Subject: Survey drone with hyperspectral camera

Hello,

We map crop disease and mine tips for farms and land agencies. Our crews walk to the field, so we need a folding multirotor drone that carries a hyperspectral line-scan camera. The camera should cover 400 to 1,000 nm with at least 900 pixels across the track, and it is part of the order. We plan on 60 aircraft a year. This is a premium product: data quality and field reliability come before price.

It must fly for 30 minutes with the camera and lift payloads of up to 2.5 kg, because we will hang other sensors on it later. Ready to fly with the camera it may weigh 11 kg at most, and it must stand on a landing pad 1.7 m square, propellers included. Packed for carrying, the airframe has to fit a case measuring 900 x 330 x 270 mm inside; whatever comes off by hand can travel in a separate bag.

Crews work in gloves, without tools. Unfolding, swapping batteries and changing the payload or a propeller must all go by hand. Nobody should be able to fit a propeller to the wrong rotor. Motor vibration must not blur the scan lines.

It lands on mown grass, sometimes hard: a touchdown at 1.5 m/s must do no damage, and the camera must stand at least 35 mm off the ground. It works from -20 to +40 °C, in dust and dew, and has to get home through a light shower. Our ground stations use an 868 MHz link, which stays.

We are a small drone builder with our own metal shop and nylon printing. We can't lay up or machine carbon or glass laminate, and at this volume we won't pay for large moulds.

Regards,
Head of field operations

**Design reasoning**

## What 11 kg and 1.7 m ask of the rotors

At the weight limit the craft pulls 11 x 9.81 = 108 N, or 27 N a rotor with four rotors. For control in gusts I want twice that.

Six rotors would survive a motor failure. But six 22 inch propellers with 100 mm between discs span 2 x 659 + 559 = 1,877 mm, which is too wide. Shrunk to fit 1.7 m they come down to 500 mm, with 1.18 m² of disc against 1.59 m² for four of 28 inches. Hover power then rises by about 16 %, and flight time is the hard target. So I take four 28 x 9.2 inch propellers on a 1,150 mm motor diagonal. Neighbouring discs clear each other by 813 - 711 = 102 mm, and the craft spans 1,524 mm. The price is that a lost motor means a lost aircraft. Since it could fall on someone, the manual forbids flying over people. The autopilot is held to 12 m/s over the ground and 120 m of height, and stops every motor when the craft tumbles. With 1 s allowed for that, a fall from 120 m takes 6 s and carries 12 x 6 = 72 m. Air drag can stretch the fall, so people must stay as far off as the craft is high, and never less than 60 m, where the same sum gives 54 m. Only the crew may be nearer, at take-off and landing, and even then it must not pass over them.

I estimate 58 to 69 N a rotor at 3,500 rpm, at least 2.1 times the 27 N. At 69 N the ideal power is 581 W; at 65 % efficiency that is 581 / 0.65 / 367 rad/s = 2.4 N m. A 100 rpm/V winding gives 0.095 N m/A, so the controller's 27 A yield 2.6 N m. The drive is rated 2.5 N m at peak, too close to settle 69 N while the 65 % is a guess. But twice 27 N takes only 2.4 x 54 / 69 = 1.9 N m, so the torque suffices for what I want. At 69 N the shaft takes 581 / 0.65 = 894 W, and the controller's 22 A limit brings in 22 x 44.4 = 977 W before losses, so the top of that thrust range needs well-charged packs. Gearing isn't needed. Stator and magnet ring are bought frameless; base, bell and shaft are ours, on two 6902 bearings.

## Energy for half an hour

Hover at 9.3 kg takes about 800 W, so 30 minutes take 400 Wh. Two 22.2 V, 10 Ah packs in series hold 444 Wh. In parallel at 22.2 V they would double the current and quadruple the loss in the same wires. At 44.4 V hover draws 18 to 19 A. Each controller is limited to 22 A, so four draw 88 A from packs rated at 100 A.

The camera fills the space under the hub, so the packs lie above it on a sloping tray and slide out at the tail. A gate with one thumb screw holds them. An arming key in the nose closes their series link, so neither electronics nor motors get power until it goes in.

## Arms that fold past one another

Arms folding downward would hang some 500 mm below their pivots, against a 270 mm case. Arms that unplug would break power and signal contacts at every outing. So the arms swing level, on upright posts between two 2 mm plates set 35 mm apart. The front pivots lie 118 mm from the centre and the rear ones 68 mm. Folded, front and rear tubes lie parallel, 35 mm between axes and 10 mm between walls. The rear arm of each side folds first.

The tubes are 25 x 1 mm in aluminium 7075. At 69 N the moment at the lock sleeve's outer end is 69 x 0.399 = 27.5 N m. With a section modulus of 435 mm³ that is 63 MPa, far below yield. Carbon tubes and plates would save about half a kilogram, but the shop can't work laminate.

## A lock without play

A plain cross pin needs clearance. On a front arm, 0.1 mm at the lock, 32 mm from the pivot, becomes 0.1 x 457 / 32 = 1.4 mm at the rotor. Instead, a hand nut on an M30 x 1.5 thread runs over two jaws, and its 30 degree cone wedges them together. Ten millimetres back, under seven turns, clear the 9 mm tongues. An O-ring in the nut drags on the tube, so the nut doesn't creep. Disc springs at the pivot give about 4 N m of friction, against 3 N m from an arm's weight when the hub is carried on its side.

## Propellers that fit only their own rotor

Each propeller comes off with a fluted M32 x 1 nut. The thread is left-hand on clockwise rotors and right-hand on the others, so drag tightens it. Two pins carry the torque, on a 20 mm circle for one hand and 22 mm for the other. They stand 6.5 mm proud and the thread is 5 mm long. A wrong propeller rests on the pins and its nut never reaches the thread.

## Legs and the case

With fixed legs the craft is 440 mm high, so the legs plug out. They lean 30 degrees to skids 500 mm apart. A collar takes the landing load, a tooth keeps the skid straight, and a rubber strap holds the leg in. At 11 kg and 1.5 m/s a landing brings 0.5 x 11 x 1.5² = 12.4 J; I estimate that the gear takes 17 J.

## A camera that hangs still

Bolted straight to the hub, the camera would feel every turn of the rotors. It hangs on twelve rubber balls of 300 g each, 3.6 kg in all for a 2.5 kg payload. Cable ties keep it if the balls tear. The balls' upper plate hangs on two 12 mm rails. With four thumb screws eased and one plug out, the rails pull sideways and the payload comes away. Each hanger sits 10 mm from a saddle, so the rails hardly bend.

The housing is milled from one block of 6061 with a 4 mm web in the middle. Spectrograph, lens, computer, navigation unit and data store are bought. Printed covers close both sides on foam gaskets.

## Making sixty a year

Plates are laser-cut, with pivot and dowel holes reamed in one jig so that the arms line up. Hubs, jaws, sockets and motor parts are turned or milled. Canopy, tray, pods, brackets and covers are nylon printed from powder, which needs no mould and allows undercuts and built-in posts. The canopy's wall is 1.6 mm. The skids' rubber caps need the only mould, a hand-sized one.

## Wires through a moving joint

Each arm carries two 14 AWG wires and a throttle lead past its pivot post, with a loop for the fold and a clamp in the hub. The speed controller sits in the tube's outer end on a finned plug, and 80 mm of slack let it be drawn out. Two 5 V converters feed the avionics, and either one can fly the craft. The avionics draw 5 W, all that 1 A gives, and a brown-out would bring the craft down, so each converter gives 2 A. They find room in the 60 x 50 mm between the board's sockets. The compass sits in the tail, away from the battery leads. The 868 MHz whip hangs from the front left arm.

## Order of assembly and service

The bottom plate comes first, with posts, spacers and undercarriage, then the power board and the arms. Their leads are plugged in while the hub is open. The top plate closes it; autopilot, tray and motors follow. Then come camera, legs, canopy, packs and propellers, and the key last. With canopy and tray off, the power board lifts out through a window in the top plate.

## Check against the brief

- Flight time, 30 minutes: missed. The hover power is still to be tested. It uses 90 % of the charge at 9.3 kg. My sum of pieces is nearer 9.8 kg, which would take about 97 % and leave no proper reserve. Cold packs hold less, so in frost they must go in warm; how warm is to be tested. The packs must also grow: at 11 kg half an hour takes 400 x (11 / 9.3)^1.5 = 515 Wh, and the reserve comes on top. Taller packs lift the tray's hoop and the canopy and would stand in the satellite antennas' view of the sky, so the layout above the hub has to be worked out anew.
- Mass, 11 kg: open, and may be missed; 9.3 kg planned and about 9.8 kg estimated. That leaves 1.2 kg for the added cells with their tray. With a fifth of the charge kept back, the packs must hold 515 / 0.8 = 644 Wh, 200 Wh more than now. At 1.05 kg for 222 Wh that adds 0.95 kg and leaves 0.25 kg for the tray.
- Payload, 2.5 kg: met by the mount's rating, with balls for 3.6 kg; thrust to be tested. The camera hangs 2.05 kg on the mount, so with 2.5 kg a craft at the 11 kg limit comes to 11.45 kg, or 28 N a rotor against the 58 N estimated.
- Pad, 1.7 m: met, 1,524 mm square.
- Case, 900 x 330 x 270 mm: met as drawn, 772 x 288 x 230 mm, with propellers, legs, payload, rails and whip taken off by hand. The leg sockets stay on and set width and height. Bigger packs aren't in these figures and have 40 mm of height left; to be checked.
- By hand: met for arms, legs, packs, payload and propellers. Use in gloves is to be tested.
- Wrong propeller: met, as 6.5 mm of pin holds the nut off 5 mm of thread.
- Camera, 900 pixels: met, 1,024 pixels over 400 to 1,000 nm.
- Scan blur: to be tested.
- Ground clearance, 35 mm: met, 45 mm, or 43 mm with the suspension down.
- Landing at 1.5 m/s: to be tested.
- -20 to +40 °C: to be tested.
- Dust, dew and shower: to be tested. The motor bearings have only shields, and the canopy is open at the tail. Before release the bearings must become sealed ones and the tail needs a cover that opens by hand; neither is in the model yet.
- 868 MHz link: met by radio and antenna; range to be tested.
- Price: not costed.

I haven't yet put bigger packs into the model that follows, and I won't release it without them.

design.py (build123d, millimetres) builds the pieces and their assembly, and ends with product, the parts list, where each made piece names the folder of its shop programs. Its other words: bodies: what moves as one, the first standing still; joins: how the copies of a body hold; joints: a tree, each at 0 in the pose drawn; stops: copies that meet at the end of a range; springs: their two ends; cables: drawn only; order: each copy with the way it comes from, and how far; show: about six seconds of the product at work; bends: pressed aside as the other moves; yearly: how many are made in a year; spec: the ratings, loads, sizes and flows of such a product; drives: what moves each axis; tools: tool points with their payload; balances: it walks, flies, swims or balances. Part 1 of 4:

FILE: design.py
"""Folding survey quadcopter with a hyperspectral line-scan camera. x runs toward the tail, z up."""

import functools
import math

from build123d import *


# ---------------------------------------------------------------- layout
ARM_Z = 290
MOTOR_R = 575
FRONT_PIVOT, REAR_PIVOT = 118, 68  # fold axes, from the hub's centre
# name, heading, pivot, fold, hand of the rotor (+1 anticlockwise from above), heading of the blades
ARMS = [
    ("front left", 225, FRONT_PIVOT, 135, -1, 69),
    ("front right", 135, FRONT_PIVOT, -135, 1, 127),
    ("rear right", 45, REAR_PIVOT, -45, -1, 25),
    ("rear left", 315, REAR_PIVOT, 45, 1, 48),
]
BOND, BOND_RAW, BOND_PRINTED = 0.15, 0.3, 0.4  # play on the diameter: round a tube, in a tube's raw bore, with a printed piece
M3_CLEAR, M4_CLEAR = 3.4, 4.5
PITCH = {3: 0.5, 4: 0.7}
SINK_D = {3: 6.72, 4: 8.96}  # ISO 10642 countersinks
INSERT_L = {3: 4, 4: 8}  # heat-set inserts, in holes 1 larger than their thread


def on_arm(heading, r, t=0):
    """The plan position r along an arm and t to its left."""
    c, s = math.cos(math.radians(heading)), math.sin(math.radians(heading))
    return (r * c - t * s, r * s + t * c)


def both_sides(points):
    """Each point and its mirror image in the plane of symmetry."""
    return [(p[0], side * p[1], *p[2:]) for p in points for side in (1, -1)]


def corners(x, y):
    return [(x, y), (-x, y), (-x, -y), (x, -y)]


def circle_of(diameter, count, start=0):
    return [on_arm(start + 360 * k / count, diameter / 2) for k in range(count)]


# ---------------------------------------------------------------- arms and their locks
TUBE_D, TUBE_WALL, TUBE_END = 25, 1, MOTOR_R + 12
SPIGOT_D = TUBE_D - 2 * TUBE_WALL - BOND_RAW
ROOT_D, ROOT_FLATS = 30, 26.8
EYE_TAIL, EYE_NOSE, EYE_SPIGOT, EYE_BORE = 14, 10, 20, 18
PIN_D, PIN_L, STOP_PIN_L, PIN_IN = 3, 26, 32, 12  # pins through the bonded joints; the sleeve's stands out and stops the open arm
POST_D, POST_SPIGOT_D, POST_SPIGOT_L, POST_THREAD = 8, 6, 1.8, 9
BUSH_D, BUSH_L, BUSH_FLANGE_D, BUSH_FLANGE_T = 10, 4.3, 24, 2.55
# A disc spring, 1.5 high when free, presses a shim on each bush with 1,050 N: about 4 N m keeps an arm where it is folded, against 3 N m of its weight
DISC_D, DISC_BORE, DISC_T, DISC_FITTED, SHIM_BORE, SHIM_T = 20, 8.2, 0.9, 1.05, 17, 0.5
SHIM_TAIL_D, SHIM_SLOT = 11, (7, 6.3)  # a shim's tail lies round a hub spacer: the bush turns on the shim, and the disc spring stands still
SLEEVE_R, SLEEVE_L, SLEEVE_FLAT_L, SLEEVE_THREAD_FROM = 128, 48, 31, 34
LOCK_PITCH, LOCK_TRAVEL = 1.5, 10  # M30 x 1.5
JAW_R, NUT_GAP, NUT_L, NUT_D, NUT_MOUTH_D, NUT_MOUTH_L = 150, 1, 33, 39, 35, 9
CONE_ANGLE, CONE_RISE = 30, 2  # the nut's mouth wedges the jaws' shoulders together and centres the arm between them
NUT_FLUTES, FLUTE_TOOL, FLUTE_DEPTH, FLUTE_AT, FLUTE_SWEEP = 12, 12, 1.1, 14, 62
# an O-ring in the nut's lip drags on the dry tube with about 0.7 N m at every turn
NUT_LIP, NUT_LIP_BORE, BRAKE_CORD, BRAKE_GROOVE_D, BRAKE_GROOVE_W = 5, 25.4, 2, 28.4, 2.6
JAW_L, JAW_W, JAW_T, JAW_HEAD, TONGUE_W, TONGUE_L, TONGUE_LEAD = 21.5, 27, 4, 7.9, 14, 9, 0.8  # the tongue lies inside the nut
JAW_SCREWS, JAW_DOWELS = [(-4, 7.5), (-4, -7.5), (-11, -7.5)], [(-4, 0), (-17.5, -9.5)]  # of a left jaw, from the end of the plate's ear
DOWEL_L, DOWEL_SEAT, DOWEL_SLOT = 6, PIN_D - 0.02, (4, PIN_D + 0.1)  # a jaw's first dowel stands in a reamed hole of the plate, its second in a slot
ANTENNA_R = 365

# ---------------------------------------------------------------- hub
PLATE_T, HUB_GAP = 2, 35
BOTTOM_Z, TOP_Z = ARM_Z - HUB_GAP / 2 - PLATE_T, ARM_Z + HUB_GAP / 2
FLOOR_Z, DECK_Z = BOTTOM_Z + PLATE_T, TOP_Z + PLATE_T
NOSE_X, TAIL_X, TAB_X, WAIST_Y, EAR_W = -156, 104, 122, 73, 17  # plan of the plates
SPACER_D, SPACER_THREAD, STOP_PLAY, BUFFER_D, BUFFER_L = 6, 8, 0.05, 10, 20
ROOT_REACH = (ROOT_D + SPACER_D) / 2
# Spacers between the plates. Those named folded stop the folds: a rear arm by its sleeve, a front arm's thin tube on a rubber buffer
SPACERS = {
    "front ear": on_arm(225, JAW_R - 10, -ROOT_REACH - 1),
    "front folded": (0, on_arm(225, FRONT_PIVOT)[1] + (TUBE_D + BUFFER_D) / 2 + STOP_PLAY),
    "rear eye": on_arm(315, REAR_PIVOT - 9, ROOT_REACH + 1),
    "rear folded": (TAB_X - 6, on_arm(315, REAR_PIVOT)[1] + ROOT_REACH + STOP_PLAY),
    "tray": (-66, -52),
    "belly": (-48, -56),
    "nose": (-138, -24),
}
PIVOTS = [on_arm(arm[1], arm[2]) for arm in ARMS]
WAIST_POSTS, WAIST_POST_D, M2_CLEAR = both_sides([(10.5, -66)]), 3, 2.4
JAW_HOLES, DOWEL_HOLES = ([on_arm(arm[1], JAW_R + x, y * math.copysign(1, arm[3])) for arm in ARMS for x, y in spots] for spots in (JAW_SCREWS, JAW_DOWELS))


def spacers(*names):
    return both_sides([SPACERS[name] for name in names or SPACERS])


# from each pivot to the spacer that holds its shims, in the order of the arms
SHIM_TAILS = [Vector(*spacer) - Vector(*pivot) for spacer, pivot in zip(spacers("tray") + spacers("rear eye")[::-1], PIVOTS)]


# ---------------------------------------------------------------- motor mount, from the motor's axis and the arm's
CLAMP_L, CLAMP_W, CLAMP_GAP, CLAMP_WALL, CLAMP_SEAT = 22, 39, 0.5, 2, 7.5
CLAMP_SCREWS = corners(6, 16)
GROMMETS = corners(19.5, 19.5)
GROMMET_D, GROMMET_T, GROMMET_NECK, GROMMET_BORE, GROMMET_SQUEEZE = 14, 4.5, 10, 5, 0.6
EAR_Z, EAR_T, EAR_D = 17.5, 4, 15
MOUNT_Z, MOUNT_T = EAR_Z + EAR_T + GROMMET_T, 4
KEEPER_X = 6  # this screw pins saddle, tube and heat sink together
SADDLE_HOLE_D, SADDLE_HOLE_L, SADDLE_HOLE_Z = 3, 12, 15
FIN_D, FIN_ROOT_D, FIN_FROM, FIN_TO, FIN_GAP = 28, 24, TUBE_END - MOTOR_R, 23, 1.5
FIN_GROOVES = [14, 17, 20]
SINK_TONGUE, TONGUE_D, SINK_FLAT, SINK_BORE, SINK_PILOT_D = 48, 22.65, -5.5, 10, 12.5
POD_W, POD_NOSE, POD_TOP, POD_KNEE, POD_RAKE, POD_SCREW_Z, POD_SEAT = 31, 42, 25.5, 9, 24, -9.5, 27
POD_FACE = Plane((POD_NOSE, 0, POD_KNEE), x_dir=(0, 1, 0), z_dir=(math.cos(math.radians(POD_RAKE)), 0, -math.sin(math.radians(POD_RAKE))))
LENS_W, LENS_H, LENS_T = 24, 21, 2.5
LAMP_W, LAMP_H, LAMP_T, LAMP_DROP, LAMP_DEPTH, LAMP_LEAD_Y = 20, 11, 1, 8.5, 5, -3.5
PHASE_X, PHASE_PITCH, PHASE_D, PHASE_PLUG_Z, PHASE_PLUG_L = 33, 3.5, 2.2, 9, 16  # the motor's plug, in the pod

# ---------------------------------------------------------------- motor, from the underside of its base
MOTOR_Z, MOTOR_D, MOTOR_H = MOUNT_Z + MOUNT_T, 87, 28
FOOT_D, CONE_H, RIM_H = 48, 6.5, 9
MOTOR_SCREWS = circle_of(38, 4, 45)
BEARING_ID, BEARING_OD, BEARING_W, BEARING_Z = 15, 28, 7, (3, 14)  # 6902
TOWER_D, TOWER_H = 32, 22
STATOR_ID, STATOR_OD, STACK_Z, STACK_H, SLOTS = 56, 81, 12.5, 8, 36
RING_Z, RING_H, RING_ID, AIR_GAP, POLES = 9.5, 16, 84.6, 0.4, 42
WAVE_FITTED = 1.2  # a wave spring, 2.5 high when free, lifts the bell and preloads both bearings with 40 N
BELL_Z = BEARING_Z[1] + BEARING_W + WAVE_FITTED
BELL_HUB_D, BELL_HUB_Z, BELL_BORE, BELL_SPOKES = 31, 23, 16, 6
SHAFT_HEAD_D, SHAFT_HEAD_H, WASHER_T = 18, 2, 2.5
ADAPTER_SCREWS = circle_of(23, 4)

# ---------------------------------------------------------------- propeller and its quick-release hub
ADAPTER_Z, ADAPTER_D, ADAPTER_H, ADAPTER_BORE, ADAPTER_FLOOR = MOTOR_Z + MOTOR_H, 32, 14, 14, 3.5
# M32 x 1: right-hand on the anticlockwise rotors and left-hand on the clockwise ones, so that the propeller's drag tightens its nut
HUB_PITCH, HUB_THREAD_L = 1, 5
# Each hand has its own pin circle. The pins stand higher than the thread is long: the nut catches only when they are in their holes
DRIVE_PINS, DRIVE_PIN_L, DRIVE_PIN_IN, SEAT_SPIGOT = {1: circle_of(22, 2, 45), -1: circle_of(20, 2, 45)}, 14, 7.5, 9
HUB_RELIEF_D, HUB_RELIEF_L, HUB_SKIRT_D, O_RING_CORD = 30.6, 2, 32.2, 1  # an O-ring in the thread's relief brakes the nut's skirt
SEAT_Z, SEAT_H, SEAT_FLANGE = ADAPTER_Z + ADAPTER_H, 7, 2.5
HUB_NUT_D, HUB_NUT_H, HUB_NUT_FLUTES, HUB_FLUTE_D, HUB_FLUTE_DEPTH = 36, 13, 10, 8, 0.8
PROP_Z, PROP_HUB_D, PROP_HUB_H, PROP_BORE, PROP_PLATE_T = SEAT_Z + SEAT_H, 30, 6, 10, 3
PROP_SCREWS = circle_of(20, 4)
PROP_PITCH = 9.2 * 25.4
# radius, leading edge (across, up), trailing edge (across, up), thickness; beyond the root, the pitch sets the height of the trailing edge
BLADE_ROOT = [(8, 10, 3.5, -10, 2.5, 3.5), (16, 11, 4, -11, 2, 3.5), (25, 12, 4.5, -15, -1, 4), (35, 13, 5, -23, -8, 4.5), (46, 14, 6, -33, -15, 5), (60, 15, 7.5, -41, -18, 5)]
BLADE_SPAN = [(85, 17, 9, -44, 5), (120, 19, 10, -47, 4.5), (180, 19, 10, -46, 3.5), (240, 16, 9, -37, 3), (290, 12, 9, -28, 2.2), (322, 11, 10, -23, 1.8),
              (343, 8, 11, -20, 1.5), (352, 3, 11.5, -15, 1.2), (355.5, -2, 11, -10, 0.8)]
BLADE = BLADE_ROOT + [(r, lead, up, trail, up - (lead - trail) * PROP_PITCH / (2 * math.pi * r), thick) for r, lead, up, trail, thick in BLADE_SPAN]

# ---------------------------------------------------------------- canopy and battery cradle, heights from the ground
CANOPY_WALL, CANOPY_TAIL, CANOPY_SILL = 1.6, 104, 312
# x, half width, keel, crown, fullness of the upper half, height of the widest line
CANOPY = [(-173, 3, 339, 345, 2.3, 342), (-172, 11, 333, 352, 2.3, 342), (-169, 22, 325, 362, 2.3, 342), (-160, 38, 312, 378, 2.4, 343),
          (-140, 58, 298, 398, 2.5, 345), (-110, 76, 288, 415, 2.9, 349), (-70, 86, 281, 429, 3.5, 355), (-20, 88, 280, 438, 4, 364),
          (40, 88, 280, 440, 4.6, 374), (CANOPY_TAIL + 4, 88, 280, 439, 5.5, 380)]
CANOPY_EDGE = [(-98, CANOPY_SILL), (-80, 324), (-44, 343), (4, 363.5), (61, 378.5), (CANOPY_TAIL, 385)]
# x, z, y of the lug's face, y of the screw's seat
CANOPY_SCREWS = [(-140, 319, 44, 49.5), (-10, 365, 82, 87.5)]
DIMPLE_AT, DIMPLE_R, DIMPLE_CREASE = (-161, 103, 297.5), 60, 324  # a dent under a crease, at each front screw
BRACKET_POST, BRACKET_SIDE, BRACKET_TOP, RAIL_H, PAD_T = (89.5, 81.5), 8, 384, 8, 3
# The packs lie on a sloping tray inside the canopy
TRAY_SLOPE, TRAY_WALL, TRAY_FRONT, SPINE_H, GATE_T, GATE_SCREW_Z = 12, 2, 4, 10, 4, 12
TRAY = Pos(84, 0, 381 - DECK_Z) * Rot(0, -TRAY_SLOPE, 0)
PACK_L, PACK_W, PACK_H, PACK_Y, PACK_PLUG_Z, PACK_PLAY = 164, 68, 44, 39, 20, 0.5
TRAY_Y, SPINE_W = PACK_Y + PACK_W / 2 + PACK_PLAY, 2 * (PACK_Y - PACK_PLAY) - PACK_W
PACK_PLUG, PLUG_LEAD, PACK_SOCKET = (7, 16, 8), 1, (20, 22, 14)  # the chamfers of plug and socket gather four times the pack's play
HANDLE_W, HANDLE_REACH, HANDLE_BAR, HANDLE_Z, HANDLE_H = 52, 24, 4, 22, 8  # two fingers hook into it
GATE_X, GATE_PAD, GATE_NECK, GATE_THREAD, LANYARD_Y = 2, (3, 50, 8), 6, 8, -34

# ---------------------------------------------------------------- avionics
BOARD_X, BOARD_L, BOARD_W, BOARD_T, BOARD_CORNER, STANDOFF_H = -30, 84, 70, 1.6, 4, 5
BOARD_HOLES = corners(BOARD_L / 2 - BOARD_CORNER, BOARD_W / 2 - BOARD_CORNER)
CASE_WALL, CASE_PLAY, CASE_ROOM, LID_FOOT = 1, 0.5, 11.5, 1.5  # pan and lid close round the varnished board; all its plugs are outside
BOARD_Z = FLOOR_Z + CASE_WALL + STANDOFF_H
INLET_X, INLET_PITCH, INLET_HOLE, INLET, INLET_POCKET, INLET_GRIP = -28, 11, 4.6, (11, 22, 16), 11, 12  # XT90
DRIVE_PITCH, DRIVE_PLUG, DRIVE_NOSE, DRIVE_PINS_BACK, DRIVE_PIN_HOLE = 5, (10, 10.2, 5.2), (6, 8.8, 3.9), 8, 1.9  # XT30
SIGNAL_PITCH, SIGNAL_DEPTH, SIGNAL_H, SIGNAL_BACK, SIGNAL_GRIP = 1.25, 4, 4.25, 1, 4  # JST GH
COAX_NOSE, COAX_GRIP = (2.4, 3), 8  # MMCX
# sockets on the board's edge, in the order of the arms: x, y and heading of the mouth
DRIVE_SOCKETS = both_sides([(-BOARD_L / 2, -19, 180)]) + [(-6, side * BOARD_W / 2, side * 90) for side in (1, -1)]
THROTTLE_SOCKETS = both_sides([(-BOARD_L / 2, -8, 180)]) + [(5, side * BOARD_W / 2, side * 90) for side in (1, -1)]
PILOT_SOCKET, SUPPLY_SOCKET = (BOARD_L / 2, -7, 0), (BOARD_L / 2, 14, 0)
THROTTLE_POLES, SUPPLY_POLES, DATA_POLES, PILOT_POLES = 2, 4, 6, 12
PILOT_X, PILOT, PILOT_HOLES, BOBBIN_D, BOBBIN_H = -110, (38, 54, 17), corners(14, 31), 10, 12
# both satellite antennas stand on a metal plate under the canopy's crown, ahead of the packs' front ends
SHELF_Z, SHELF_T, SHELF_SCREWS, GNSS_AT, GNSS = 387, 1, [(-96, 0), (-116, 0)], both_sides([(-108, -22)]), (26, 34, 12)
RADIO_X, RADIO, RADIO_HOLES = 72, (40, 30, 11), both_sides([(0, 10)])
COMPASS_X, COMPASS, COMPASS_HOLES = 113, (14, 26, 9), both_sides([(0, 9)])  # in the tail, 170 from the nearest battery lead
ARMING_X, ARMING_L, ARMING_H, ARMING_HOLES = -131, 30, 13, both_sides([(0, 7)])
FLANGE_T, UNIT_THREAD = 2.5, 5
HARNESS_AT = (-112, 52)
# a clamp takes the pull of each arm's leads: x, y and heading of its slit
LEAD_CLAMPS = both_sides([(-102, -36.5, 90), (-8, -56, 0)])
LEAD_CLAMP_SIDE, LEAD_CLAMP_H, LEAD_SLIT, LEAD_GRIP = 8, 25, 2, 2.9
LEAD_HEIGHTS = {"plus": 1.7, "minus": -1.7, "signal": 4.6, "coax": -4.5}  # from the arm's axis

# ---------------------------------------------------------------- undercarriage
CARRIER_GAP, CARRIER_T, RIB_T, RIB_H = 5, 4, 3, 18
CARRIER_Z = BOTTOM_Z - CARRIER_GAP - CARRIER_T
CARRIER_SCREWS = spacers("front folded", "rear eye", "belly")
LEG_D, SKID_D, THIN_WALL, LEG_LEAN, SKID_Y, SKID_L = 22, 14, 0.8, 30, 250, 412
FOOT_CAP_D, FOOT_CAP_L, FOOT_CAP_END = 18, 32, 4
LEG = Pos(0, -SKID_Y, FOOT_CAP_D / 2) * Rot(-LEG_LEAN, 0, 0)
TEE_D, TEE_L, TEE_BLOCK, TEE_NECK, TEE_SPIGOT, TEE_BORE = 17.6, 44, 12, 22, 26, 17
SOCKET_AT, SOCKET_DEPTH, SOCKET_W, SOCKET_NOSE, SOCKET_OUT, SOCKET_IN = 240, 38, 26, 8, 16, 22
SOCKET = LEG * Pos(0, 0, SOCKET_AT)
SOCKET_TOP = (CARRIER_Z - FOOT_CAP_D / 2) / math.cos(math.radians(LEG_LEAN)) - SOCKET_AT
RIB_SCREWS = [(17, 41), (-6, 41.5), (16.5, 54.5)]
SOCKET_SCREWS = [(x, y) for y in (-107, -97) for x in (-8.5, 8.5)]
COLLAR_D, COLLAR_L, TOOTH_W, TOOTH_H = 32, 16, 6, 7.5  # the tooth keeps the skid straight
STRAP_T, STRAP_BEND, STRAP_W, STRAP_TOP, STUD_AT, STUD_D = 4, 4, 12, 42, 14, 6
STRAP_STRETCH = 3  # The strap, of 80 Shore A, is drawn slack, half of this into the collar and half into the stud. It seats the leg with about 7 N; 25 N lift the tooth out

# ---------------------------------------------------------------- payload mount
RAIL_D, RAIL_L, RAIL_X, RAIL_Z = 12, 370, 66, 249
# With the hangers' four thumb screws eased, the rails pull out sideways and the camera comes away on its dampers
RAIL_CLAMP_T, SADDLE_D, SADDLE_BORE, SADDLE_SCREW_X, LINER_D, LINER_LIP = 8, 25, 16, 10, 18, 2
HANGER_D, HANGER_BORE, HANGER_SCREW_X, HANGER_WINDOW, HANGER_WINDOW_H, PINCH_Z, PINCH_SEAT = 19, RAIL_D + 0.1, 6.6, 6.4, 8, -9, 6
# The slit runs down from the bore and turns out under the thumb screw, so that its jaw is free of both feet
HANGER_SLIT, SLIT_X, SLIT_Z, SLIT_BEND = 1.5, 2.5, -12.5, 2
SADDLES, HANGERS = corners(RAIL_X, 102), corners(RAIL_X, 92)
DAMPER_PLATE_Z, CAMERA_PLATE_Z, BALL_D, BALL_NECK = 225, 207, 18, 9
CLUSTER, BALL_MARGIN = [(88, 108), (110, 105), (119, 85)], 10
BALLS = [spot for ball in CLUSTER for spot in corners(*ball)]
SUSPENSION_TRAVEL = 2

# ---------------------------------------------------------------- camera, outline as x and height
CAMERA_TOP, CAMERA_STEP, CAMERA_W, CAMERA_WALL, CAMERA_WEB, CAMERA_FILLET = 197, 112, 86, 3.5, 4, 5.5
CAMERA_OUTLINE = [(-103, CAMERA_TOP, 3), (-103, CAMERA_STEP, 3), (-35, CAMERA_STEP, CAMERA_FILLET), (1, 45, 3), (70, 45, 3), (99, 76, 3), (99, CAMERA_TOP, 3)]
COVER_SCREWS = [(-98, 117), (-46, 117), (7, 50), (68, 50), (94, 134), (94, 192), (8, 192), (-98, 192)]
COVER_T, COVER_WALL = 2, 1.6
GASKET_T, GASKET_GAP, GASKET_W, COVER_PAD_D = 1.5, 1, 4, 5.4  # pads round the cover's screws set the foam's squeeze
# raised fields of a side cover: outline at its foot, outline at its face, height
COVER_FIELDS = [
    ([(-26, 195.5), (-18, 100), (97.5, 100), (97.5, 195.5)], [(-8, 189), (-0.5, 100), (96.5, 100), (96.5, 189)], 21.5),
    ([(-36, 118), (2, 46.5), (69.5, 46.5), (97.5, 76.5), (97.5, 118)], [(-17, 115), (16.5, 52), (68, 52), (96.5, 82.5), (96.5, 115)], 21.5),
    ([(-58, 178), (-67, 113.5), (4, 113.5), (4, 178)], [(-38, 178), (-46, 120), (4, 120), (4, 178)], 11),
    ([(-101.5, 195.5), (-101.5, 168), (4, 168), (4, 195.5)], [(-95, 190), (-95, 170), (4, 170), (4, 190)], 13.5),
]
CAMERA_SCREWS = both_sides([(x, 25) for x in (45, 0, -45)])
OPTIC_X, OPTIC_HOLE, OPTIC_SCREWS = -72, 34, corners(10, 29)
# units on the web: middle, screw pattern
COMPUTER_AT, COMPUTER_HOLES = (34, 142), corners(46, 32)
NAVIGATOR_AT, NAVIGATOR_HOLES = (48, 142), corners(24, 24)
STORE_AT, STORE_HOLES = (42, 82), corners(26, 12)
PORT_X, PORT_Y, PORT_D, PORT_HOLE = -20, 22, 12, 12.2  # M12 x 1 panel socket
NETWORK_AT = (CAMERA_OUTLINE[-1][0], -PORT_Y, 160)  # Ethernet socket in the rear wall, M12 X-coded

UP, DOWN = (Align.CENTER, Align.CENTER, Align.MIN), (Align.CENTER, Align.CENTER, Align.MAX)
ALONG_X = Plane.YZ


# ================================================================ sketches and features used throughout
def outline(points, plane=Plane.XY):
    """A closed sketch through (x, y) or (x, y, corner radius)."""
    with BuildSketch(plane) as sketch:
        Polygon(*[p[:2] for p in points], align=None)
        for x, y, radius in (p for p in points if len(p) > 2 and p[2]):
            fillet(sketch.vertices().sort_by_distance((x, y, 0))[0], radius)
    return sketch.sketch


def half_section(profile, axis="Z"):
    """The sketch that is revolved, from (radius, length) points."""
    return outline(profile if axis == "Z" else [(p[1], *p[:1], *p[2:]) for p in profile], Plane.XZ)


def turned(profile, axis="Z"):
    with BuildPart() as part:
        revolve(half_section(profile, axis), Axis.Z if axis == "Z" else Axis.X)
    return part.part


def mirrored(half):
    """A whole outline from its half on one side of the x axis."""
    return half + [(p[0], -p[1], *p[2:]) for p in reversed(half)]


def mirrored_upright(half):
    """A whole outline from its half on one side of the y axis."""
    return half + [(-p[0], *p[1:]) for p in reversed(half)]


def quartered(quarter):
    """A whole outline from its quarter between the x and y axes."""
    return mirrored(mirrored_upright(quarter))


def bore(diameter, depth):
    """A hole down from each current location."""
    Cylinder(diameter / 2, depth, align=DOWN, mode=Mode.SUBTRACT)


def drilled_depth(size, depth):
    return depth + 4 * PITCH[size]


def tapped(size, depth):
    """A blind metric thread down from each current location."""
    bore(size, depth)
    bore(size - PITCH[size], drilled_depth(size, depth))


def insert_seat(size=3):
    bore(size + 1, INSERT_L[size] + size - 1)


def facing(spot, normal):
    return Plane(spot, z_dir=normal).location


def ring_profile(outside, inside, length, edge=0.3):
    a, b = inside / 2, outside / 2
    return [(a, 0), (b - edge, 0), (b, edge), (b, length - edge), (b - edge, length), (a, length)]


def sectors(inner, outer, count, rib, radius, start=0):
    """Windows between the spokes of a wheel; the first spoke lies at start."""
    with BuildSketch() as sketch:
        Circle(outer)
        Circle(inner, mode=Mode.SUBTRACT)
        with PolarLocations(outer / 2, count, start):
            Rectangle(outer + 2, rib, mode=Mode.SUBTRACT)
        fillet(sketch.vertices(), radius)
    return sketch.sketch


# ================================================================ hub
def hub_outline():
    return outline(mirrored([
        (NOSE_X, -22, 14), (-130, -60, 20), (*on_arm(225, SLEEVE_R + 4, -24), 6), (*on_arm(225, JAW_R, -24), 4), (*on_arm(225, JAW_R, EAR_W), 3),
        (-WAIST_Y + EAR_W * math.sqrt(2), -WAIST_Y, 10), (WAIST_Y - EAR_W * math.sqrt(2), -WAIST_Y, 10),
        (*on_arm(315, JAW_R, -EAR_W), 3), (*on_arm(315, JAW_R, EAR_W), 3), (TAIL_X, -TAIL_X + EAR_W * math.sqrt(2), 10),
        (TAIL_X, -48, 8), (TAB_X, -36, 5)]))


# windows as x, y, length, width; unplugged, power board, radio and compass lift out through those on top
HUB_WINDOWS = both_sides([(80, -55, 30, 24)])
TOP_WINDOWS = HUB_WINDOWS + [(-26, 0, 112, 88), (81, 0, 68, 44), (PILOT_X, 0, 36, 44)] + both_sides([(-102, -52, 32, 16)])
BOTTOM_WINDOWS = HUB_WINDOWS + [(BOARD_X, 0, 62, 66), (-94, 0, 36, 52), (34, 0, 28, 44)] + both_sides([(21, -55, 26, 14)])
STANDOFFS, PILOT_MOUNTS = ([(middle + x, y) for x, y in holes] for middle, holes in ((BOARD_X, BOARD_HOLES), (PILOT_X, PILOT_HOLES)))
FLOOR_SCREWS = [(middle + x, y) for middle, holes in ((RADIO_X, RADIO_HOLES), (COMPASS_X, COMPASS_HOLES), (ARMING_X, ARMING_HOLES)) for x, y in holes] + [spot[:2] for spot in LEAD_CLAMPS]


def cut_windows(windows, thickness, radius=5):
    for x, y, length, width in windows:
        with BuildSketch() as window, Locations((x, y)):
            RectangleRounded(length, width, radius)
        extrude(window.sketch, thickness, mode=Mode.SUBTRACT)


def hub_plate(windows, screws):
    with BuildPart() as part:
        extrude(hub_outline(), PLATE_T, dir=(0, 0, 1))
        cut_windows(windows, PLATE_T)
        with Locations(*PIVOTS):
            Hole(POST_SPIGOT_D / 2)
        with Locations(*WAIST_POSTS):
            Hole(M2_CLEAR / 2)
        with Locations(*DOWEL_HOLES[::2]):
            Hole(PIN_D / 2)
        with BuildSketch():
            for (x0, y0), (x, y) in zip(DOWEL_HOLES[::2], DOWEL_HOLES[1::2]):
                with Locations((x, y)):
                    SlotOverall(*DOWEL_SLOT, rotation=math.degrees(math.atan2(y - y0, x - x0)))
        extrude(amount=PLATE_T, mode=Mode.SUBTRACT)
        with Locations(*spacers(), *JAW_HOLES, *screws):
            Hole(M3_CLEAR / 2)
    return part.part


def make_top_plate():
    with BuildPart() as part:
        add(hub_plate(TOP_WINDOWS, PILOT_MOUNTS))
        with Locations(*both_sides([BRACKET_POST])):
            Hole(M4_CLEAR / 2)
    return part.part


def make_bottom_plate():
    with BuildPart() as part:
        add(hub_plate(BOTTOM_WINDOWS, STANDOFFS + FLOOR_SCREWS))
        with Locations(HARNESS_AT):
            Hole(PORT_HOLE / 2)
    return part.part


HUB_SPACER = ring_profile(SPACER_D, 0, HUB_GAP)


def make_hub_spacer():
    with BuildPart() as part:
        revolve(half_section(HUB_SPACER), Axis.Z)
        with Locations((0, 0, HUB_GAP), Rot(180, 0, 0)):
            tapped(3, SPACER_THREAD)
    return part.part


def pivot_post_profile():
    spigot, shank = POST_SPIGOT_D / 2 - 0.02, POST_D / 2 - 0.06  # the bushes close as they are pressed in
    end = [(0, -POST_SPIGOT_L), (spigot - 0.3, -POST_SPIGOT_L), (spigot, 0.3 - POST_SPIGOT_L), (spigot, 0), (shank - 0.3, 0), (shank, 0.3)]
    return end + [(r, HUB_GAP - z) for r, z in reversed(end)]


PIVOT_POST = pivot_post_profile()


def make_pivot_post():
    with BuildPart() as part:
        revolve(half_section(PIVOT_POST), Axis.Z)
        with Locations((0, 0, HUB_GAP + POST_SPIGOT_L), Pos(0, 0, -POST_SPIGOT_L) * Rot(180, 0, 0)):
            tapped(4, POST_THREAD)
    return part.part


TONGUE_R, CONE_SLOPE = NUT_MOUTH_D / 2 - 0.1, math.tan(math.radians(CONE_ANGLE))
CONE_R, CONE_L = TONGUE_R + CONE_RISE, CONE_RISE / CONE_SLOPE


def jaw_plan():
    half, stop = JAW_W / 2, -PIN_D / 2 - STOP_PLAY
    nose = mirrored([(CONE_L, -half), (CONE_L, -TONGUE_W / 2, 1.6), (TONGUE_L, -TONGUE_W / 2, 1)])
    return outline(nose + [(-JAW_HEAD, half, 2), (-JAW_HEAD, stop, 1.6), (4 - JAW_L, stop, 2), (-JAW_L, -7, 2), (-JAW_L, -half, 2)], Plane.XY.offset(HUB_GAP / 2 - JAW_T))


def make_left_lock_jaw():
    """The origin lies on the arm's axis, at the end of the plate's ear. The nut bears on the cone, the stop pin on the tail."""
    swept = [(JAW_W, 0), (CONE_R, 0), (TONGUE_R, CONE_L), (TONGUE_R, TONGUE_L - TONGUE_LEAD / CONE_SLOPE), (TONGUE_R - TONGUE_LEAD, TONGUE_L), (JAW_W, TONGUE_L)]
    with BuildPart() as part:
        extrude(jaw_plan(), JAW_T, dir=(0, 0, 1))
        revolve(half_section(swept, "X"), Axis.X, mode=Mode.SUBTRACT)
        with Locations(*JAW_SCREWS):
            Hole(3 / 2)
        with Locations(*JAW_DOWELS):
            Hole(DOWEL_SEAT / 2)
    return part.part


def make_right_lock_jaw():
    with BuildPart() as part:
        add(make_left_lock_jaw())
        mirror(about=Plane.XZ, mode=Mode.REPLACE)
    return part.part


def make_lead_clamp():
    """The leads of one arm are pressed down into the slit, which runs along x."""
    side, slit, middle = LEAD_CLAMP_SIDE / 2, LEAD_SLIT / 2, ARM_Z - FLOOR_Z
    half = [(side, 0), (side, LEAD_CLAMP_H, 1), (slit + 1, LEAD_CLAMP_H), (slit, LEAD_CLAMP_H - 1.5), (slit, middle - 6.5, 0.9)]
    with BuildPart() as part:
        extrude(outline(mirrored_upright(half), ALONG_X), side, both=True)
        with Locations(*[facing((0, 0, middle + LEAD_HEIGHTS[wire]), (1, 0, 0)) for wire in ("plus", "minus")]):
            Hole(LEAD_GRIP / 2)
        with Locations(Rot(180, 0, 0)):
            insert_seat()
    return part.part


# ================================================================ arms
def tube_length(pivot):
    return TUBE_END - pivot - EYE_NOSE


def tube_pins(pivot):
    """Cross pins, from the tube's inner end; on a front arm one pin takes both eye and sleeve."""
    return sorted({PIN_IN, SLEEVE_R + PIN_IN - pivot - EYE_NOSE})


COAX_HOLE = 4


def tube(diameter, wall, length):
    with BuildPart() as part:
        with BuildSketch(ALONG_X):
            Circle(diameter / 2)
            Circle(diameter / 2 - wall, mode=Mode.SUBTRACT)
        extrude(amount=length)
    return part.part


def arm_tube(pivot, antenna=False):
    start = pivot + EYE_NOSE
    with BuildPart() as part:
        add(tube(TUBE_D, TUBE_WALL, tube_length(pivot)))
        with Locations(*[(x, 0, TUBE_D) for x in tube_pins(pivot)]):
            bore(PIN_D, 2 * TUBE_D)
        with Locations((MOTOR_R + KEEPER_X - start, 0, TUBE_D)):
            bore(M3_CLEAR, TUBE_D)
        if antenna:
            with Locations((ANTENNA_R - start, 0, 0)):
                bore(COAX_HOLE, TUBE_D)
    return part.part


def make_front_arm_tube():
    return arm_tube(FRONT_PIVOT)


def make_antenna_arm_tube():
    return arm_tube(FRONT_PIVOT, antenna=True)


def make_rear_arm_tube():
    return arm_tube(REAR_PIVOT)


def root_flats(start, end):
    with Locations(*[((start + end) / 2, 0, side * (ROOT_FLATS / 2 + 2)) for side in (1, -1)]):
        Box(end - start, ROOT_D, 4, mode=Mode.SUBTRACT)


EYE_END = EYE_NOSE + EYE_SPIGOT
PIVOT_EYE = [(EYE_BORE / 2 + 1, -EYE_TAIL), (ROOT_D / 2 - 1, -EYE_TAIL), (ROOT_D / 2, 1 - EYE_TAIL), (ROOT_D / 2, EYE_NOSE), (SPIGOT_D / 2, EYE_NOSE),
             (SPIGOT_D / 2, EYE_END - 0.7), (SPIGOT_D / 2 - 0.7, EYE_END), (EYE_BORE / 2 + 0.7, EYE_END), (EYE_BORE / 2, EYE_END - 0.7), (EYE_BORE / 2, 1 - EYE_TAIL)]


def make_pivot_eye():
    with BuildPart() as part:
        revolve(half_section(PIVOT_EYE, "X"), Axis.X)
        root_flats(-EYE_TAIL, EYE_NOSE)
        Hole(BUSH_D / 2)
        with Locations((EYE_NOSE + PIN_IN, 0, 0)):
            Hole(PIN_D / 2)
    return part.part


PIVOT_BUSH = [(POST_D / 2, -BUSH_L), (BUSH_D / 2 - 0.3, -BUSH_L), (BUSH_D / 2 + 0.03, 0.5 - BUSH_L), (BUSH_D / 2 + 0.03, 0), (BUSH_FLANGE_D / 2, 0),
              (BUSH_FLANGE_D / 2, BUSH_FLANGE_T - 0.3), (BUSH_FLANGE_D / 2 - 0.3, BUSH_FLANGE_T), (SHIM_BORE / 2 - 0.05, BUSH_FLANGE_T),
              (SHIM_BORE / 2 - 0.05, BUSH_FLANGE_T + SHIM_T - 0.1), (POST_D / 2, BUSH_FLANGE_T + SHIM_T - 0.1)]


def make_pivot_bush():
    return turned(PIVOT_BUSH)


def pivot_shim_for(reach):
    with BuildPart() as part:
        with BuildSketch():
            Circle(BUSH_FLANGE_D / 2)
            with Locations((reach, 0)):
                Circle(SHIM_TAIL_D / 2)
            lean = (BUSH_FLANGE_D - SHIM_TAIL_D) / 2 / reach
            add(outline(mirrored([(x + lean * d / 2, -math.sqrt(1 - lean ** 2) * d / 2) for x, d in ((0, BUSH_FLANGE_D), (reach, SHIM_TAIL_D))])))
            Circle(SHIM_BORE / 2, mode=Mode.SUBTRACT)
            with Locations((reach, 0)):
                SlotOverall(*SHIM_SLOT, mode=Mode.SUBTRACT)
        extrude(amount=SHIM_T)
    return part.part


def make_long_pivot_shim():
    return pivot_shim_for(SHIM_TAILS[0].length)


def make_pivot_shim():
    return pivot_shim_for(SHIM_TAILS[2].length)


SLEEVE_BORE, SLEEVE_RELIEF_D = TUBE_D + BOND, 28
LOCK_SLEEVE = [(SLEEVE_BORE / 2 + 0.3, 0), (ROOT_D / 2 - 0.5, 0), (ROOT_D / 2, 0.5), (ROOT_D / 2, SLEEVE_FLAT_L), (SLEEVE_RELIEF_D / 2, SLEEVE_FLAT_L),
               (SLEEVE_RELIEF_D / 2, SLEEVE_THREAD_FROM), (ROOT_D / 2, SLEEVE_THREAD_FROM), (ROOT_D / 2, SLEEVE_L - 1), (ROOT_D / 2 - 1, SLEEVE_L),
               (SLEEVE_BORE / 2 + 0.3, SLEEVE_L), (SLEEVE_BORE / 2, SLEEVE_L - 0.3), (SLEEVE_BORE / 2, 0.3)]


def make_lock_sleeve():
    with BuildPart() as part:
        revolve(half_section(LOCK_SLEEVE, "X"), Axis.X)
        root_flats(0, SLEEVE_FLAT_L + 1)
        with Locations((PIN_IN, 0, 0)):
            Hole(PIN_D / 2)
    return part.part


MOUTH_R, NUT_CORE = CONE_R - NUT_GAP * CONE_SLOPE, ROOT_D - LOCK_PITCH
NUT_THREAD_TO, BRAKE_AT = NUT_L - NUT_LIP - 2.5, NUT_L - NUT_LIP / 2
BRAKE_GROOVE = (BRAKE_AT - BRAKE_GROOVE_W / 2, BRAKE_AT + BRAKE_GROOVE_W / 2)
LOCK_NUT = [(MOUTH_R, 0), (NUT_D / 2 - 0.2, 0), (NUT_D / 2, 0.2), (NUT_D / 2, NUT_L - 3), (NUT_D / 2 - 3, NUT_L), (NUT_LIP_BORE / 2, NUT_L),
            (NUT_LIP_BORE / 2, BRAKE_GROOVE[1]), (BRAKE_GROOVE_D / 2, BRAKE_GROOVE[1]), (BRAKE_GROOVE_D / 2, BRAKE_GROOVE[0]), (NUT_LIP_BORE / 2, BRAKE_GROOVE[0]),
            (NUT_LIP_BORE / 2, NUT_L - NUT_LIP), (NUT_CORE / 2, NUT_L - NUT_LIP), (NUT_CORE / 2, NUT_THREAD_TO), (ROOT_D / 2, NUT_THREAD_TO),
            (ROOT_D / 2, NUT_MOUTH_L), (NUT_MOUTH_D / 2, NUT_MOUTH_L), (NUT_MOUTH_D / 2, (MOUTH_R - NUT_MOUTH_D / 2) / CONE_SLOPE)]
FLUTE_CENTRE = NUT_D / 2 - FLUTE_DEPTH + FLUTE_TOOL / 2 + FLUTE_SWEEP


def make_lock_nut():
    with BuildPart() as part:
        revolve(half_section(LOCK_NUT, "X"), Axis.X)
        for k in range(NUT_FLUTES):
            with Locations(Rot(360 * k / NUT_FLUTES, 0, 0) * Pos(FLUTE_AT, 0, FLUTE_CENTRE) * Rot(90, 0, 0) * Rot(0, 0, 90)):
                Torus(FLUTE_SWEEP, FLUTE_TOOL / 2, mode=Mode.SUBTRACT)
    return part.part


CLIP_W, CLIP_DROP, SMA_D = 14, 21, 6.35  # SMA bulkhead jack, 1/4-36


def make_antenna_clip():
    with BuildPart() as part:
        with BuildSketch(ALONG_X):
            Circle(TUBE_D / 2 + 1.5)
        extrude(amount=CLIP_W / 2, both=True)
        with BuildSketch():
            RectangleRounded(CLIP_W, CLIP_W, 2)
        extrude(amount=-CLIP_DROP)
        with Locations(ALONG_X.location):
            Hole((TUBE_D + BOND_PRINTED) / 2)
        bore(SMA_D + BOND_PRINTED, CLIP_DROP)
    return part.part


# ================================================================ motor mount and pod
def clamp_plan():
    with BuildSketch() as sketch:
        RectangleRounded(CLAMP_L, CLAMP_W, 3)
        with Locations(*both_sides([(0, CLAMP_W / 2 + 2)])):
            Circle(3.2, mode=Mode.SUBTRACT)
    return sketch.sketch


def saddle_ears():
    with BuildSketch() as sketch:
        Rectangle(CLAMP_L, CLAMP_W)
        for x, y in GROMMETS:
            SlotCenterPoint((0.75 * x, 0.85 * y), (x, y), EAR_D)
        offset(amount=4)
        offset(amount=-4)
    return sketch.sketch


CLAMP_THREAD = 14


def make_motor_saddle():
    with BuildPart() as part:
        extrude(Pos(0, 0, CLAMP_GAP) * clamp_plan(), EAR_Z - CLAMP_GAP)
        extrude(Pos(0, 0, EAR_Z) * saddle_ears(), EAR_T)
        with Locations(ALONG_X.location):
            Hole(TUBE_D / 2)
        with Locations(*GROMMETS):
            Hole(GROMMET_NECK / 2)
        with Locations(*[facing((0, side * CLAMP_W / 2, SADDLE_HOLE_Z), (0, side, 0)) for side in (1, -1)]):
            bore(SADDLE_HOLE_D, SADDLE_HOLE_L)
        with Locations(*[facing((x, y, CLAMP_GAP), (0, 0, -1)) for x, y in CLAMP_SCREWS]):
            tapped(3, CLAMP_THREAD)
        with Locations((KEEPER_X, 0, EAR_Z + EAR_T)):
            CounterSinkHole(M3_CLEAR / 2, SINK_D[3] / 2, counter_sink_angle=90)
    return part.part


def cap_section():
    with BuildSketch() as sketch:
        Circle(TUBE_D / 2 + CLAMP_WALL)
        RectangleRounded(CLAMP_W, 2 * CLAMP_SEAT + 1, 1)
        offset(amount=3.2)
        offset(amount=-3.2)
        Circle(TUBE_D / 2, mode=Mode.SUBTRACT)
        with Locations((0, CLAMP_W / 2 - CLAMP_GAP)):
            Rectangle(2 * CLAMP_W, CLAMP_W, mode=Mode.SUBTRACT)
    return sketch.sketch


def make_clamp_cap():
    with BuildPart() as part:
        extrude(ALONG_X * cap_section(), CLAMP_L / 2, both=True)
        with Locations(*[facing((x, y, -CLAMP_SEAT - 8), (0, 0, -1)) for x, y in CLAMP_SCREWS]):
            CounterBoreHole(M3_CLEAR / 2, 3, 8)
    return part.part


GROMMET_H = 2 * GROMMET_T + EAR_T
DAMPER_SLEEVE = [(1.6, -1), (6.2, -1), (6.5, -0.7), (6.5, 0), (GROMMET_BORE / 2, 0), (GROMMET_BORE / 2, GROMMET_H - 0.3), (GROMMET_BORE / 2 - 0.3, GROMMET_H), (1.6, GROMMET_H)]


def make_damper_sleeve():
    return turned(DAMPER_SLEEVE)


def make_motor_plate():
    reach = GROMMETS[0][0] + 6.5
    with BuildPart() as part:
        extrude(outline(quartered([(18, 6, 8), (reach, 14, 4), (reach, reach, 6.5), (14, reach, 4), (6, 18, 8)])), MOUNT_T, dir=(0, 0, 1))
        Hole(11)
        with Locations(*GROMMETS):
            Hole(3 / 2)
        with Locations(*[facing((x, y, 0), (0, 0, -1)) for x, y in MOTOR_SCREWS]):
            CounterSinkHole(M4_CLEAR / 2, SINK_D[4] / 2, counter_sink_angle=90)
    return part.part


HEAT_SINK = [(0, -SINK_TONGUE), (TONGUE_D / 2 - 1, -SINK_TONGUE), (TONGUE_D / 2, 1 - SINK_TONGUE), (TONGUE_D / 2, FIN_FROM), (FIN_D / 2, FIN_FROM), (FIN_D / 2, FIN_TO),
             (SINK_PILOT_D / 2, FIN_TO), (SINK_PILOT_D / 2, FIN_TO + 1.7), (SINK_PILOT_D / 2 - 0.3, FIN_TO + 2), (0, FIN_TO + 2)]
SINK_THREAD = 7


def make_heat_sink():
    with BuildPart() as part:
        revolve(half_section(HEAT_SINK, "X"), Axis.X)
        for x in FIN_GROOVES:
            revolve(half_section([(FIN_ROOT_D / 2, x), (FIN_D, x), (FIN_D, x + FIN_GAP), (FIN_ROOT_D / 2, x + FIN_GAP)], "X"), Axis.X, mode=Mode.SUBTRACT)
        with Locations((-SINK_TONGUE / 2, 0, SINK_FLAT)):
            Box(SINK_TONGUE, TUBE_D, TUBE_D, align=UP, mode=Mode.SUBTRACT)
        with Locations(ALONG_X.location):
            Hole(SINK_BORE / 2)
        with Locations((KEEPER_X, 0, TUBE_D)):
            bore(3, TUBE_D)
        with Locations(facing((FIN_TO, 0, POD_SCREW_Z), (1, 0, 0))):
            tapped(3, SINK_THREAD)
    return part.part


@functools.cache
def pod_skin():
    with BuildPart() as part:
        with BuildSketch(ALONG_X.offset(FIN_TO)):
            Circle(POD_W / 2)
            Rectangle(POD_W, POD_TOP, align=(Align.CENTER, Align.MIN))
        extrude(amount=POD_NOSE - FIN_TO)
        split(bisect_by=POD_FACE, keep=Keep.BOTTOM)
        rim = [e for e in part.edges() if e.bounding_box().min.X > FIN_TO + 1 and (e.bounding_box().size.Z > 1)]
        fillet(rim, 6)
        with Locations(facing((POD_NOSE + 1, 0, POD_SCREW_Z), (1, 0, 0))):
            bore(6.6, POD_NOSE + 1 - POD_SEAT)
    return part.part


def lens_field(play):
    with BuildPart() as part:
        with BuildSketch(POD_FACE.offset(1)), Locations((0, -1 - LENS_H / 2)):
            RectangleRounded(LENS_W + play, LENS_H + play, 1.5)
        extrude(amount=-1 - LENS_T)
    return part.part


def make_motor_pod():
    with BuildPart() as part:
        add(pod_skin())
        add(lens_field(BOND_PRINTED), mode=Mode.SUBTRACT)
        with BuildSketch(POD_FACE), Locations((0, -LAMP_DROP)):
            Rectangle(LAMP_W + 0.5, LAMP_H + 0.5)
        extrude(amount=-LAMP_DEPTH, mode=Mode.SUBTRACT)
        # room for the motor's plug and the lamp's lead, open at the back so that the pod slides off them, and its drain
        way = [(FIN_TO, 3), (FIN_TO + 2, 3), (FIN_TO + 2, -4.5), (30.8, -4.5), (38, POD_KNEE), (POD_NOSE - 2.5, 14), (POD_NOSE - 2.5, POD_TOP), (FIN_TO, POD_TOP)]
        extrude(outline(way, Plane.XZ), 7.5, both=True, mode=Mode.SUBTRACT)
        with Locations((27.5, 6, 0)):
            bore(2, POD_W)
        with Locations(facing((FIN_TO, 0, 0), (-1, 0, 0))):
            bore(SINK_PILOT_D + 0.3, 2.3)
        with Locations(facing((FIN_TO, 0, POD_SCREW_Z), (-1, 0, 0))):
            bore(M3_CLEAR, POD_SEAT - FIN_TO)
        with Locations(*[(x, y, POD_TOP) for x, y in GROMMETS if x > 0]):
            bore(EAR_D + 2.5, POD_TOP - EAR_Z + GROMMET_T + 5)
    return part.part


def make_lamp_lens():
    with BuildPart() as part:
        add(pod_skin())
        add(lens_field(0), mode=Mode.INTERSECT)
    return part.part


def make_lamp_board():
    with BuildPart() as part:
        Box(LAMP_W, LAMP_H, LAMP_T, align=UP)
    return part.part

def make_lead_cowl():
    """Covers the phase leads between pod and motor; the origin is the motor's."""
    foot, back = POD_TOP + 1 - MOTOR_Z, 27

    def trunk(wall):
        plans = [(foot, 41, 12), (CONE_H, 45, 17)]
        return [outline(mirrored([(back + wall, half - wall, 1), (nose - wall, half - wall, 7 - wall)]), Plane.XY.offset(z)) for z, nose, half in plans]

    with BuildPart() as part:
        loft(trunk(0))
        Cylinder(MOTOR_D / 2, 4 * CONE_H, mode=Mode.INTERSECT)
        with Locations((back + 7, 0, 0)):
            Box(10, 16, 4 * CONE_H, mode=Mode.SUBTRACT)
        with Locations(*both_sides([(back + 15, 6, 1.5)])):
            Box(10, 1.6, 3, mode=Mode.SUBTRACT)
        revolve(half_section([(0, 0), (FOOT_D / 2, 0), (MOTOR_D / 2, CONE_H), (0, CONE_H)]), Axis.Z, mode=Mode.SUBTRACT)
    return part.part


# ================================================================ motor
SHOULDER_D, LIP_D, SEAT_TOP = STATOR_ID + 2, 25, BEARING_Z[1] + BEARING_W
STATOR_SEAT_D, BEARING_SEAT_D, MOTOR_THREAD = STATOR_ID - 0.04, BEARING_OD - 0.02, 8  # the seat is N7
MOTOR_BASE = [(BEARING_OD / 2 + 0.5, 0), (FOOT_D / 2, 0), (MOTOR_D / 2, CONE_H), (MOTOR_D / 2, RIM_H), (SHOULDER_D / 2, RIM_H), (SHOULDER_D / 2, STACK_Z),
              (STATOR_SEAT_D / 2, STACK_Z), (STATOR_SEAT_D / 2, STACK_Z + STACK_H - 0.5), (STATOR_SEAT_D / 2 - 0.5, STACK_Z + STACK_H), (TOWER_D / 2, STACK_Z + STACK_H),
              (TOWER_D / 2, TOWER_H), (LIP_D / 2, TOWER_H), (LIP_D / 2, SEAT_TOP), (BEARING_SEAT_D / 2, SEAT_TOP), (BEARING_SEAT_D / 2, 0.5)]


def base_windows():
    return sectors(TOWER_D / 2 + 0.5, STATOR_ID / 2 - 1.5, 4, 8, 3.2, 45)


def base_vents():
    return sectors(SHOULDER_D / 2 + 1, MOTOR_D / 2 - 2, 8, 3, 3.2, 22.5)


def make_motor_base():
    with BuildPart() as part:
        revolve(half_section(MOTOR_BASE), Axis.Z)
        extrude(base_windows(), TOWER_H, mode=Mode.SUBTRACT)
        extrude(base_vents(), RIM_H, mode=Mode.SUBTRACT)
        with Locations(*[facing((x, y, 0), (0, 0, -1)) for x, y in MOTOR_SCREWS]):
            tapped(4, MOTOR_THREAD)
    return part.part


# A keeper on the motor plate backs up the bearings' press fit
OUTER_SPACER = ring_profile(BEARING_OD - 0.1, LIP_D, BEARING_Z[1] - BEARING_Z[0] - BEARING_W)
BEARING_KEEPER = ring_profile(BEARING_OD - 0.1, LIP_D, BEARING_Z[0] - 0.1)


def make_outer_bearing_spacer():
    return turned(OUTER_SPACER)


def make_bearing_keeper():
    return turned(BEARING_KEEPER)


WEB_Z, BELL_SPIGOT_D, BELL_RIM_ID = RING_Z + RING_H, RING_ID - 0.05, 81
MOTOR_BELL = [(BELL_BORE / 2, BELL_Z), (9.5, BELL_Z), (9.5, BELL_HUB_Z), (BELL_SPIGOT_D / 2 - 0.4, BELL_HUB_Z), (BELL_SPIGOT_D / 2, BELL_HUB_Z + 0.4), (BELL_SPIGOT_D / 2, WEB_Z),
              (MOTOR_D / 2 - 0.4, WEB_Z), (MOTOR_D / 2, WEB_Z + 0.4), (MOTOR_D / 2, MOTOR_H - 0.5), (MOTOR_D / 2 - 0.5, MOTOR_H), (BELL_BORE / 2 + 0.3, MOTOR_H), (BELL_BORE / 2, MOTOR_H - 0.3)]


def bell_windows():
    return sectors(BELL_HUB_D / 2 + 3, BELL_RIM_ID / 2 - 1, BELL_SPOKES, 7, 3.2)


def make_motor_bell():
    """With shaft and magnet ring it is balanced to grade G 2.5, by putty inside its rim."""
    with BuildPart() as part:
        revolve(half_section(MOTOR_BELL), Axis.Z)
        with BuildSketch(Plane.XY.offset(BELL_HUB_Z)):
            Circle(BELL_RIM_ID / 2)
            Circle(BELL_HUB_D / 2, mode=Mode.SUBTRACT)
        extrude(amount=WEB_Z - BELL_HUB_Z, mode=Mode.SUBTRACT)
        extrude(bell_windows(), MOTOR_H, mode=Mode.SUBTRACT)
        with Locations(*ADAPTER_SCREWS):
            Hole(3 / 2)
    return part.part


SHAFT_TOP, SHAFT_HOLLOW_D, SHAFT_HOLLOW_L, SHAFT_THREAD = MOTOR_H + SHAFT_HEAD_H, 10, 16, 8
JOURNAL, PRESS_SEAT = BEARING_ID / 2 - 0.005, BELL_BORE / 2 + 0.02
SHAFT_FOOT = BEARING_Z[0]
MOTOR_SHAFT = [(0, SHAFT_FOOT), (JOURNAL - 0.5, SHAFT_FOOT), (JOURNAL, SHAFT_FOOT + 0.5), (JOURNAL, BELL_Z - 1), (PRESS_SEAT, BELL_Z), (PRESS_SEAT, MOTOR_H),
               (SHAFT_HEAD_D / 2 - 0.02, MOTOR_H), (SHAFT_HEAD_D / 2 - 0.02, SHAFT_TOP - 0.4), (SHAFT_HEAD_D / 2 - 0.42, SHAFT_TOP), (0, SHAFT_TOP)]


def make_motor_shaft():
    with BuildPart() as part:
        revolve(half_section(MOTOR_SHAFT), Axis.Z)
        with Locations((0, 0, SHAFT_TOP)):
            bore(SHAFT_HOLLOW_D, SHAFT_HOLLOW_L)
        with Locations(facing((0, 0, SHAFT_FOOT), (0, 0, -1))):
            tapped(4, SHAFT_THREAD)
            bore(4 - PITCH[4], SHAFT_TOP)
    return part.part


THRUST_WASHER = ring_profile(19, M4_CLEAR, WASHER_T)


def make_thrust_washer():
    return turned(THRUST_WASHER)


# ================================================================ propeller hub
THREAD_FROM = ADAPTER_H - HUB_THREAD_L
RELIEF_FROM = THREAD_FROM - HUB_RELIEF_L
PROPELLER_ADAPTER = [(SHAFT_HEAD_D / 2 + 0.3, 0), (ADAPTER_D / 2 - 0.3, 0), (ADAPTER_D / 2, 0.3), (ADAPTER_D / 2, RELIEF_FROM), (HUB_RELIEF_D / 2, RELIEF_FROM),
                     (HUB_RELIEF_D / 2, THREAD_FROM), (ADAPTER_D / 2, THREAD_FROM), (ADAPTER_D / 2, ADAPTER_H - 0.7), (ADAPTER_D / 2 - 0.7, ADAPTER_H),
                     (ADAPTER_BORE / 2 + 0.5, ADAPTER_H), (ADAPTER_BORE / 2, ADAPTER_H - 0.5), (ADAPTER_BORE / 2, SHAFT_HEAD_H + 0.3), (SHAFT_HEAD_D / 2, SHAFT_HEAD_H + 0.3), (SHAFT_HEAD_D / 2, 0.3)]


def propeller_adapter_for(hand):
    with BuildPart() as part:
        revolve(half_section(PROPELLER_ADAPTER), Axis.Z)
        with Locations(*[(x, y, ADAPTER_H) for x, y in ADAPTER_SCREWS]):
            CounterBoreHole(M3_CLEAR / 2, 3, ADAPTER_H - ADAPTER_FLOOR)
        with Locations(*[(x, y, ADAPTER_H) for x, y in DRIVE_PINS[hand]]):
            bore(DOWEL_SEAT, DRIVE_PIN_IN)
            bore(PIN_D - 0.2, DRIVE_PIN_IN + 1)
    return part.part


def make_propeller_adapter():
    return propeller_adapter_for(1)


def make_left_hand_propeller_adapter():
    return propeller_adapter_for(-1)


SEAT_NECK_D, SEAT_BORE, DRIVE_HOLE = 28, 7, 3.1
PROPELLER_SEAT = [(SEAT_BORE / 2, -SEAT_SPIGOT), (ADAPTER_BORE / 2 - 0.53, -SEAT_SPIGOT), (ADAPTER_BORE / 2 - 0.03, 0.5 - SEAT_SPIGOT), (ADAPTER_BORE / 2 - 0.03, 0), (15.2, 0), (15.2, SEAT_FLANGE),
                  (SEAT_NECK_D / 2, SEAT_FLANGE), (SEAT_NECK_D / 2, SEAT_H - 0.3), (SEAT_NECK_D / 2 - 0.3, SEAT_H), (PROP_BORE / 2 - 0.03, SEAT_H),
                  (PROP_BORE / 2 - 0.03, SEAT_H + 2.6), (PROP_BORE / 2 - 0.43, SEAT_H + 3), (SEAT_BORE / 2, SEAT_H + 3)]


def propeller_seat_for(hand):
    with BuildPart() as part:
        revolve(half_section(PROPELLER_SEAT), Axis.Z)
        with Locations(*PROP_SCREWS):
            Hole(3 / 2)
        with Locations(*DRIVE_PINS[hand]):
            Hole(DRIVE_HOLE / 2)
    return part.part


def make_propeller_seat():
    return propeller_seat_for(1)


def make_left_hand_propeller_seat():
    return propeller_seat_for(-1)


HUB_NUT_LIP, HUB_NUT_THREAD = ADAPTER_H - RELIEF_FROM + SEAT_FLANGE, ADAPTER_H - RELIEF_FROM + 0.5
PROPELLER_NUT = [(HUB_SKIRT_D / 2 + 0.3, 0), (HUB_NUT_D / 2 - 0.5, 0), (HUB_NUT_D / 2, 0.5), (HUB_NUT_D / 2, HUB_NUT_H - 1), (HUB_NUT_D / 2 - 1, HUB_NUT_H), (SEAT_NECK_D / 2 + 0.2, HUB_NUT_H),
                 (SEAT_NECK_D / 2 + 0.2, HUB_NUT_LIP), ((ADAPTER_D - HUB_PITCH) / 2, HUB_NUT_LIP), ((ADAPTER_D - HUB_PITCH) / 2, HUB_NUT_THREAD), (ADAPTER_D / 2, HUB_NUT_THREAD),
                 (ADAPTER_D / 2, HUB_RELIEF_L), (HUB_SKIRT_D / 2, HUB_RELIEF_L), (HUB_SKIRT_D / 2, 0.3)]
HUB_FLUTES = circle_of(HUB_NUT_D + HUB_FLUTE_D - 2 * HUB_FLUTE_DEPTH, HUB_NUT_FLUTES)


def make_propeller_nut():
    with BuildPart() as part:
        revolve(half_section(PROPELLER_NUT), Axis.Z)
        with Locations(*HUB_FLUTES):
            Hole(HUB_FLUTE_D / 2)
    return part.part


HAND_GROOVE, HAND_GROOVE_D = (10, 11), HUB_NUT_D - 0.8  # the usual mark of a left-hand nut
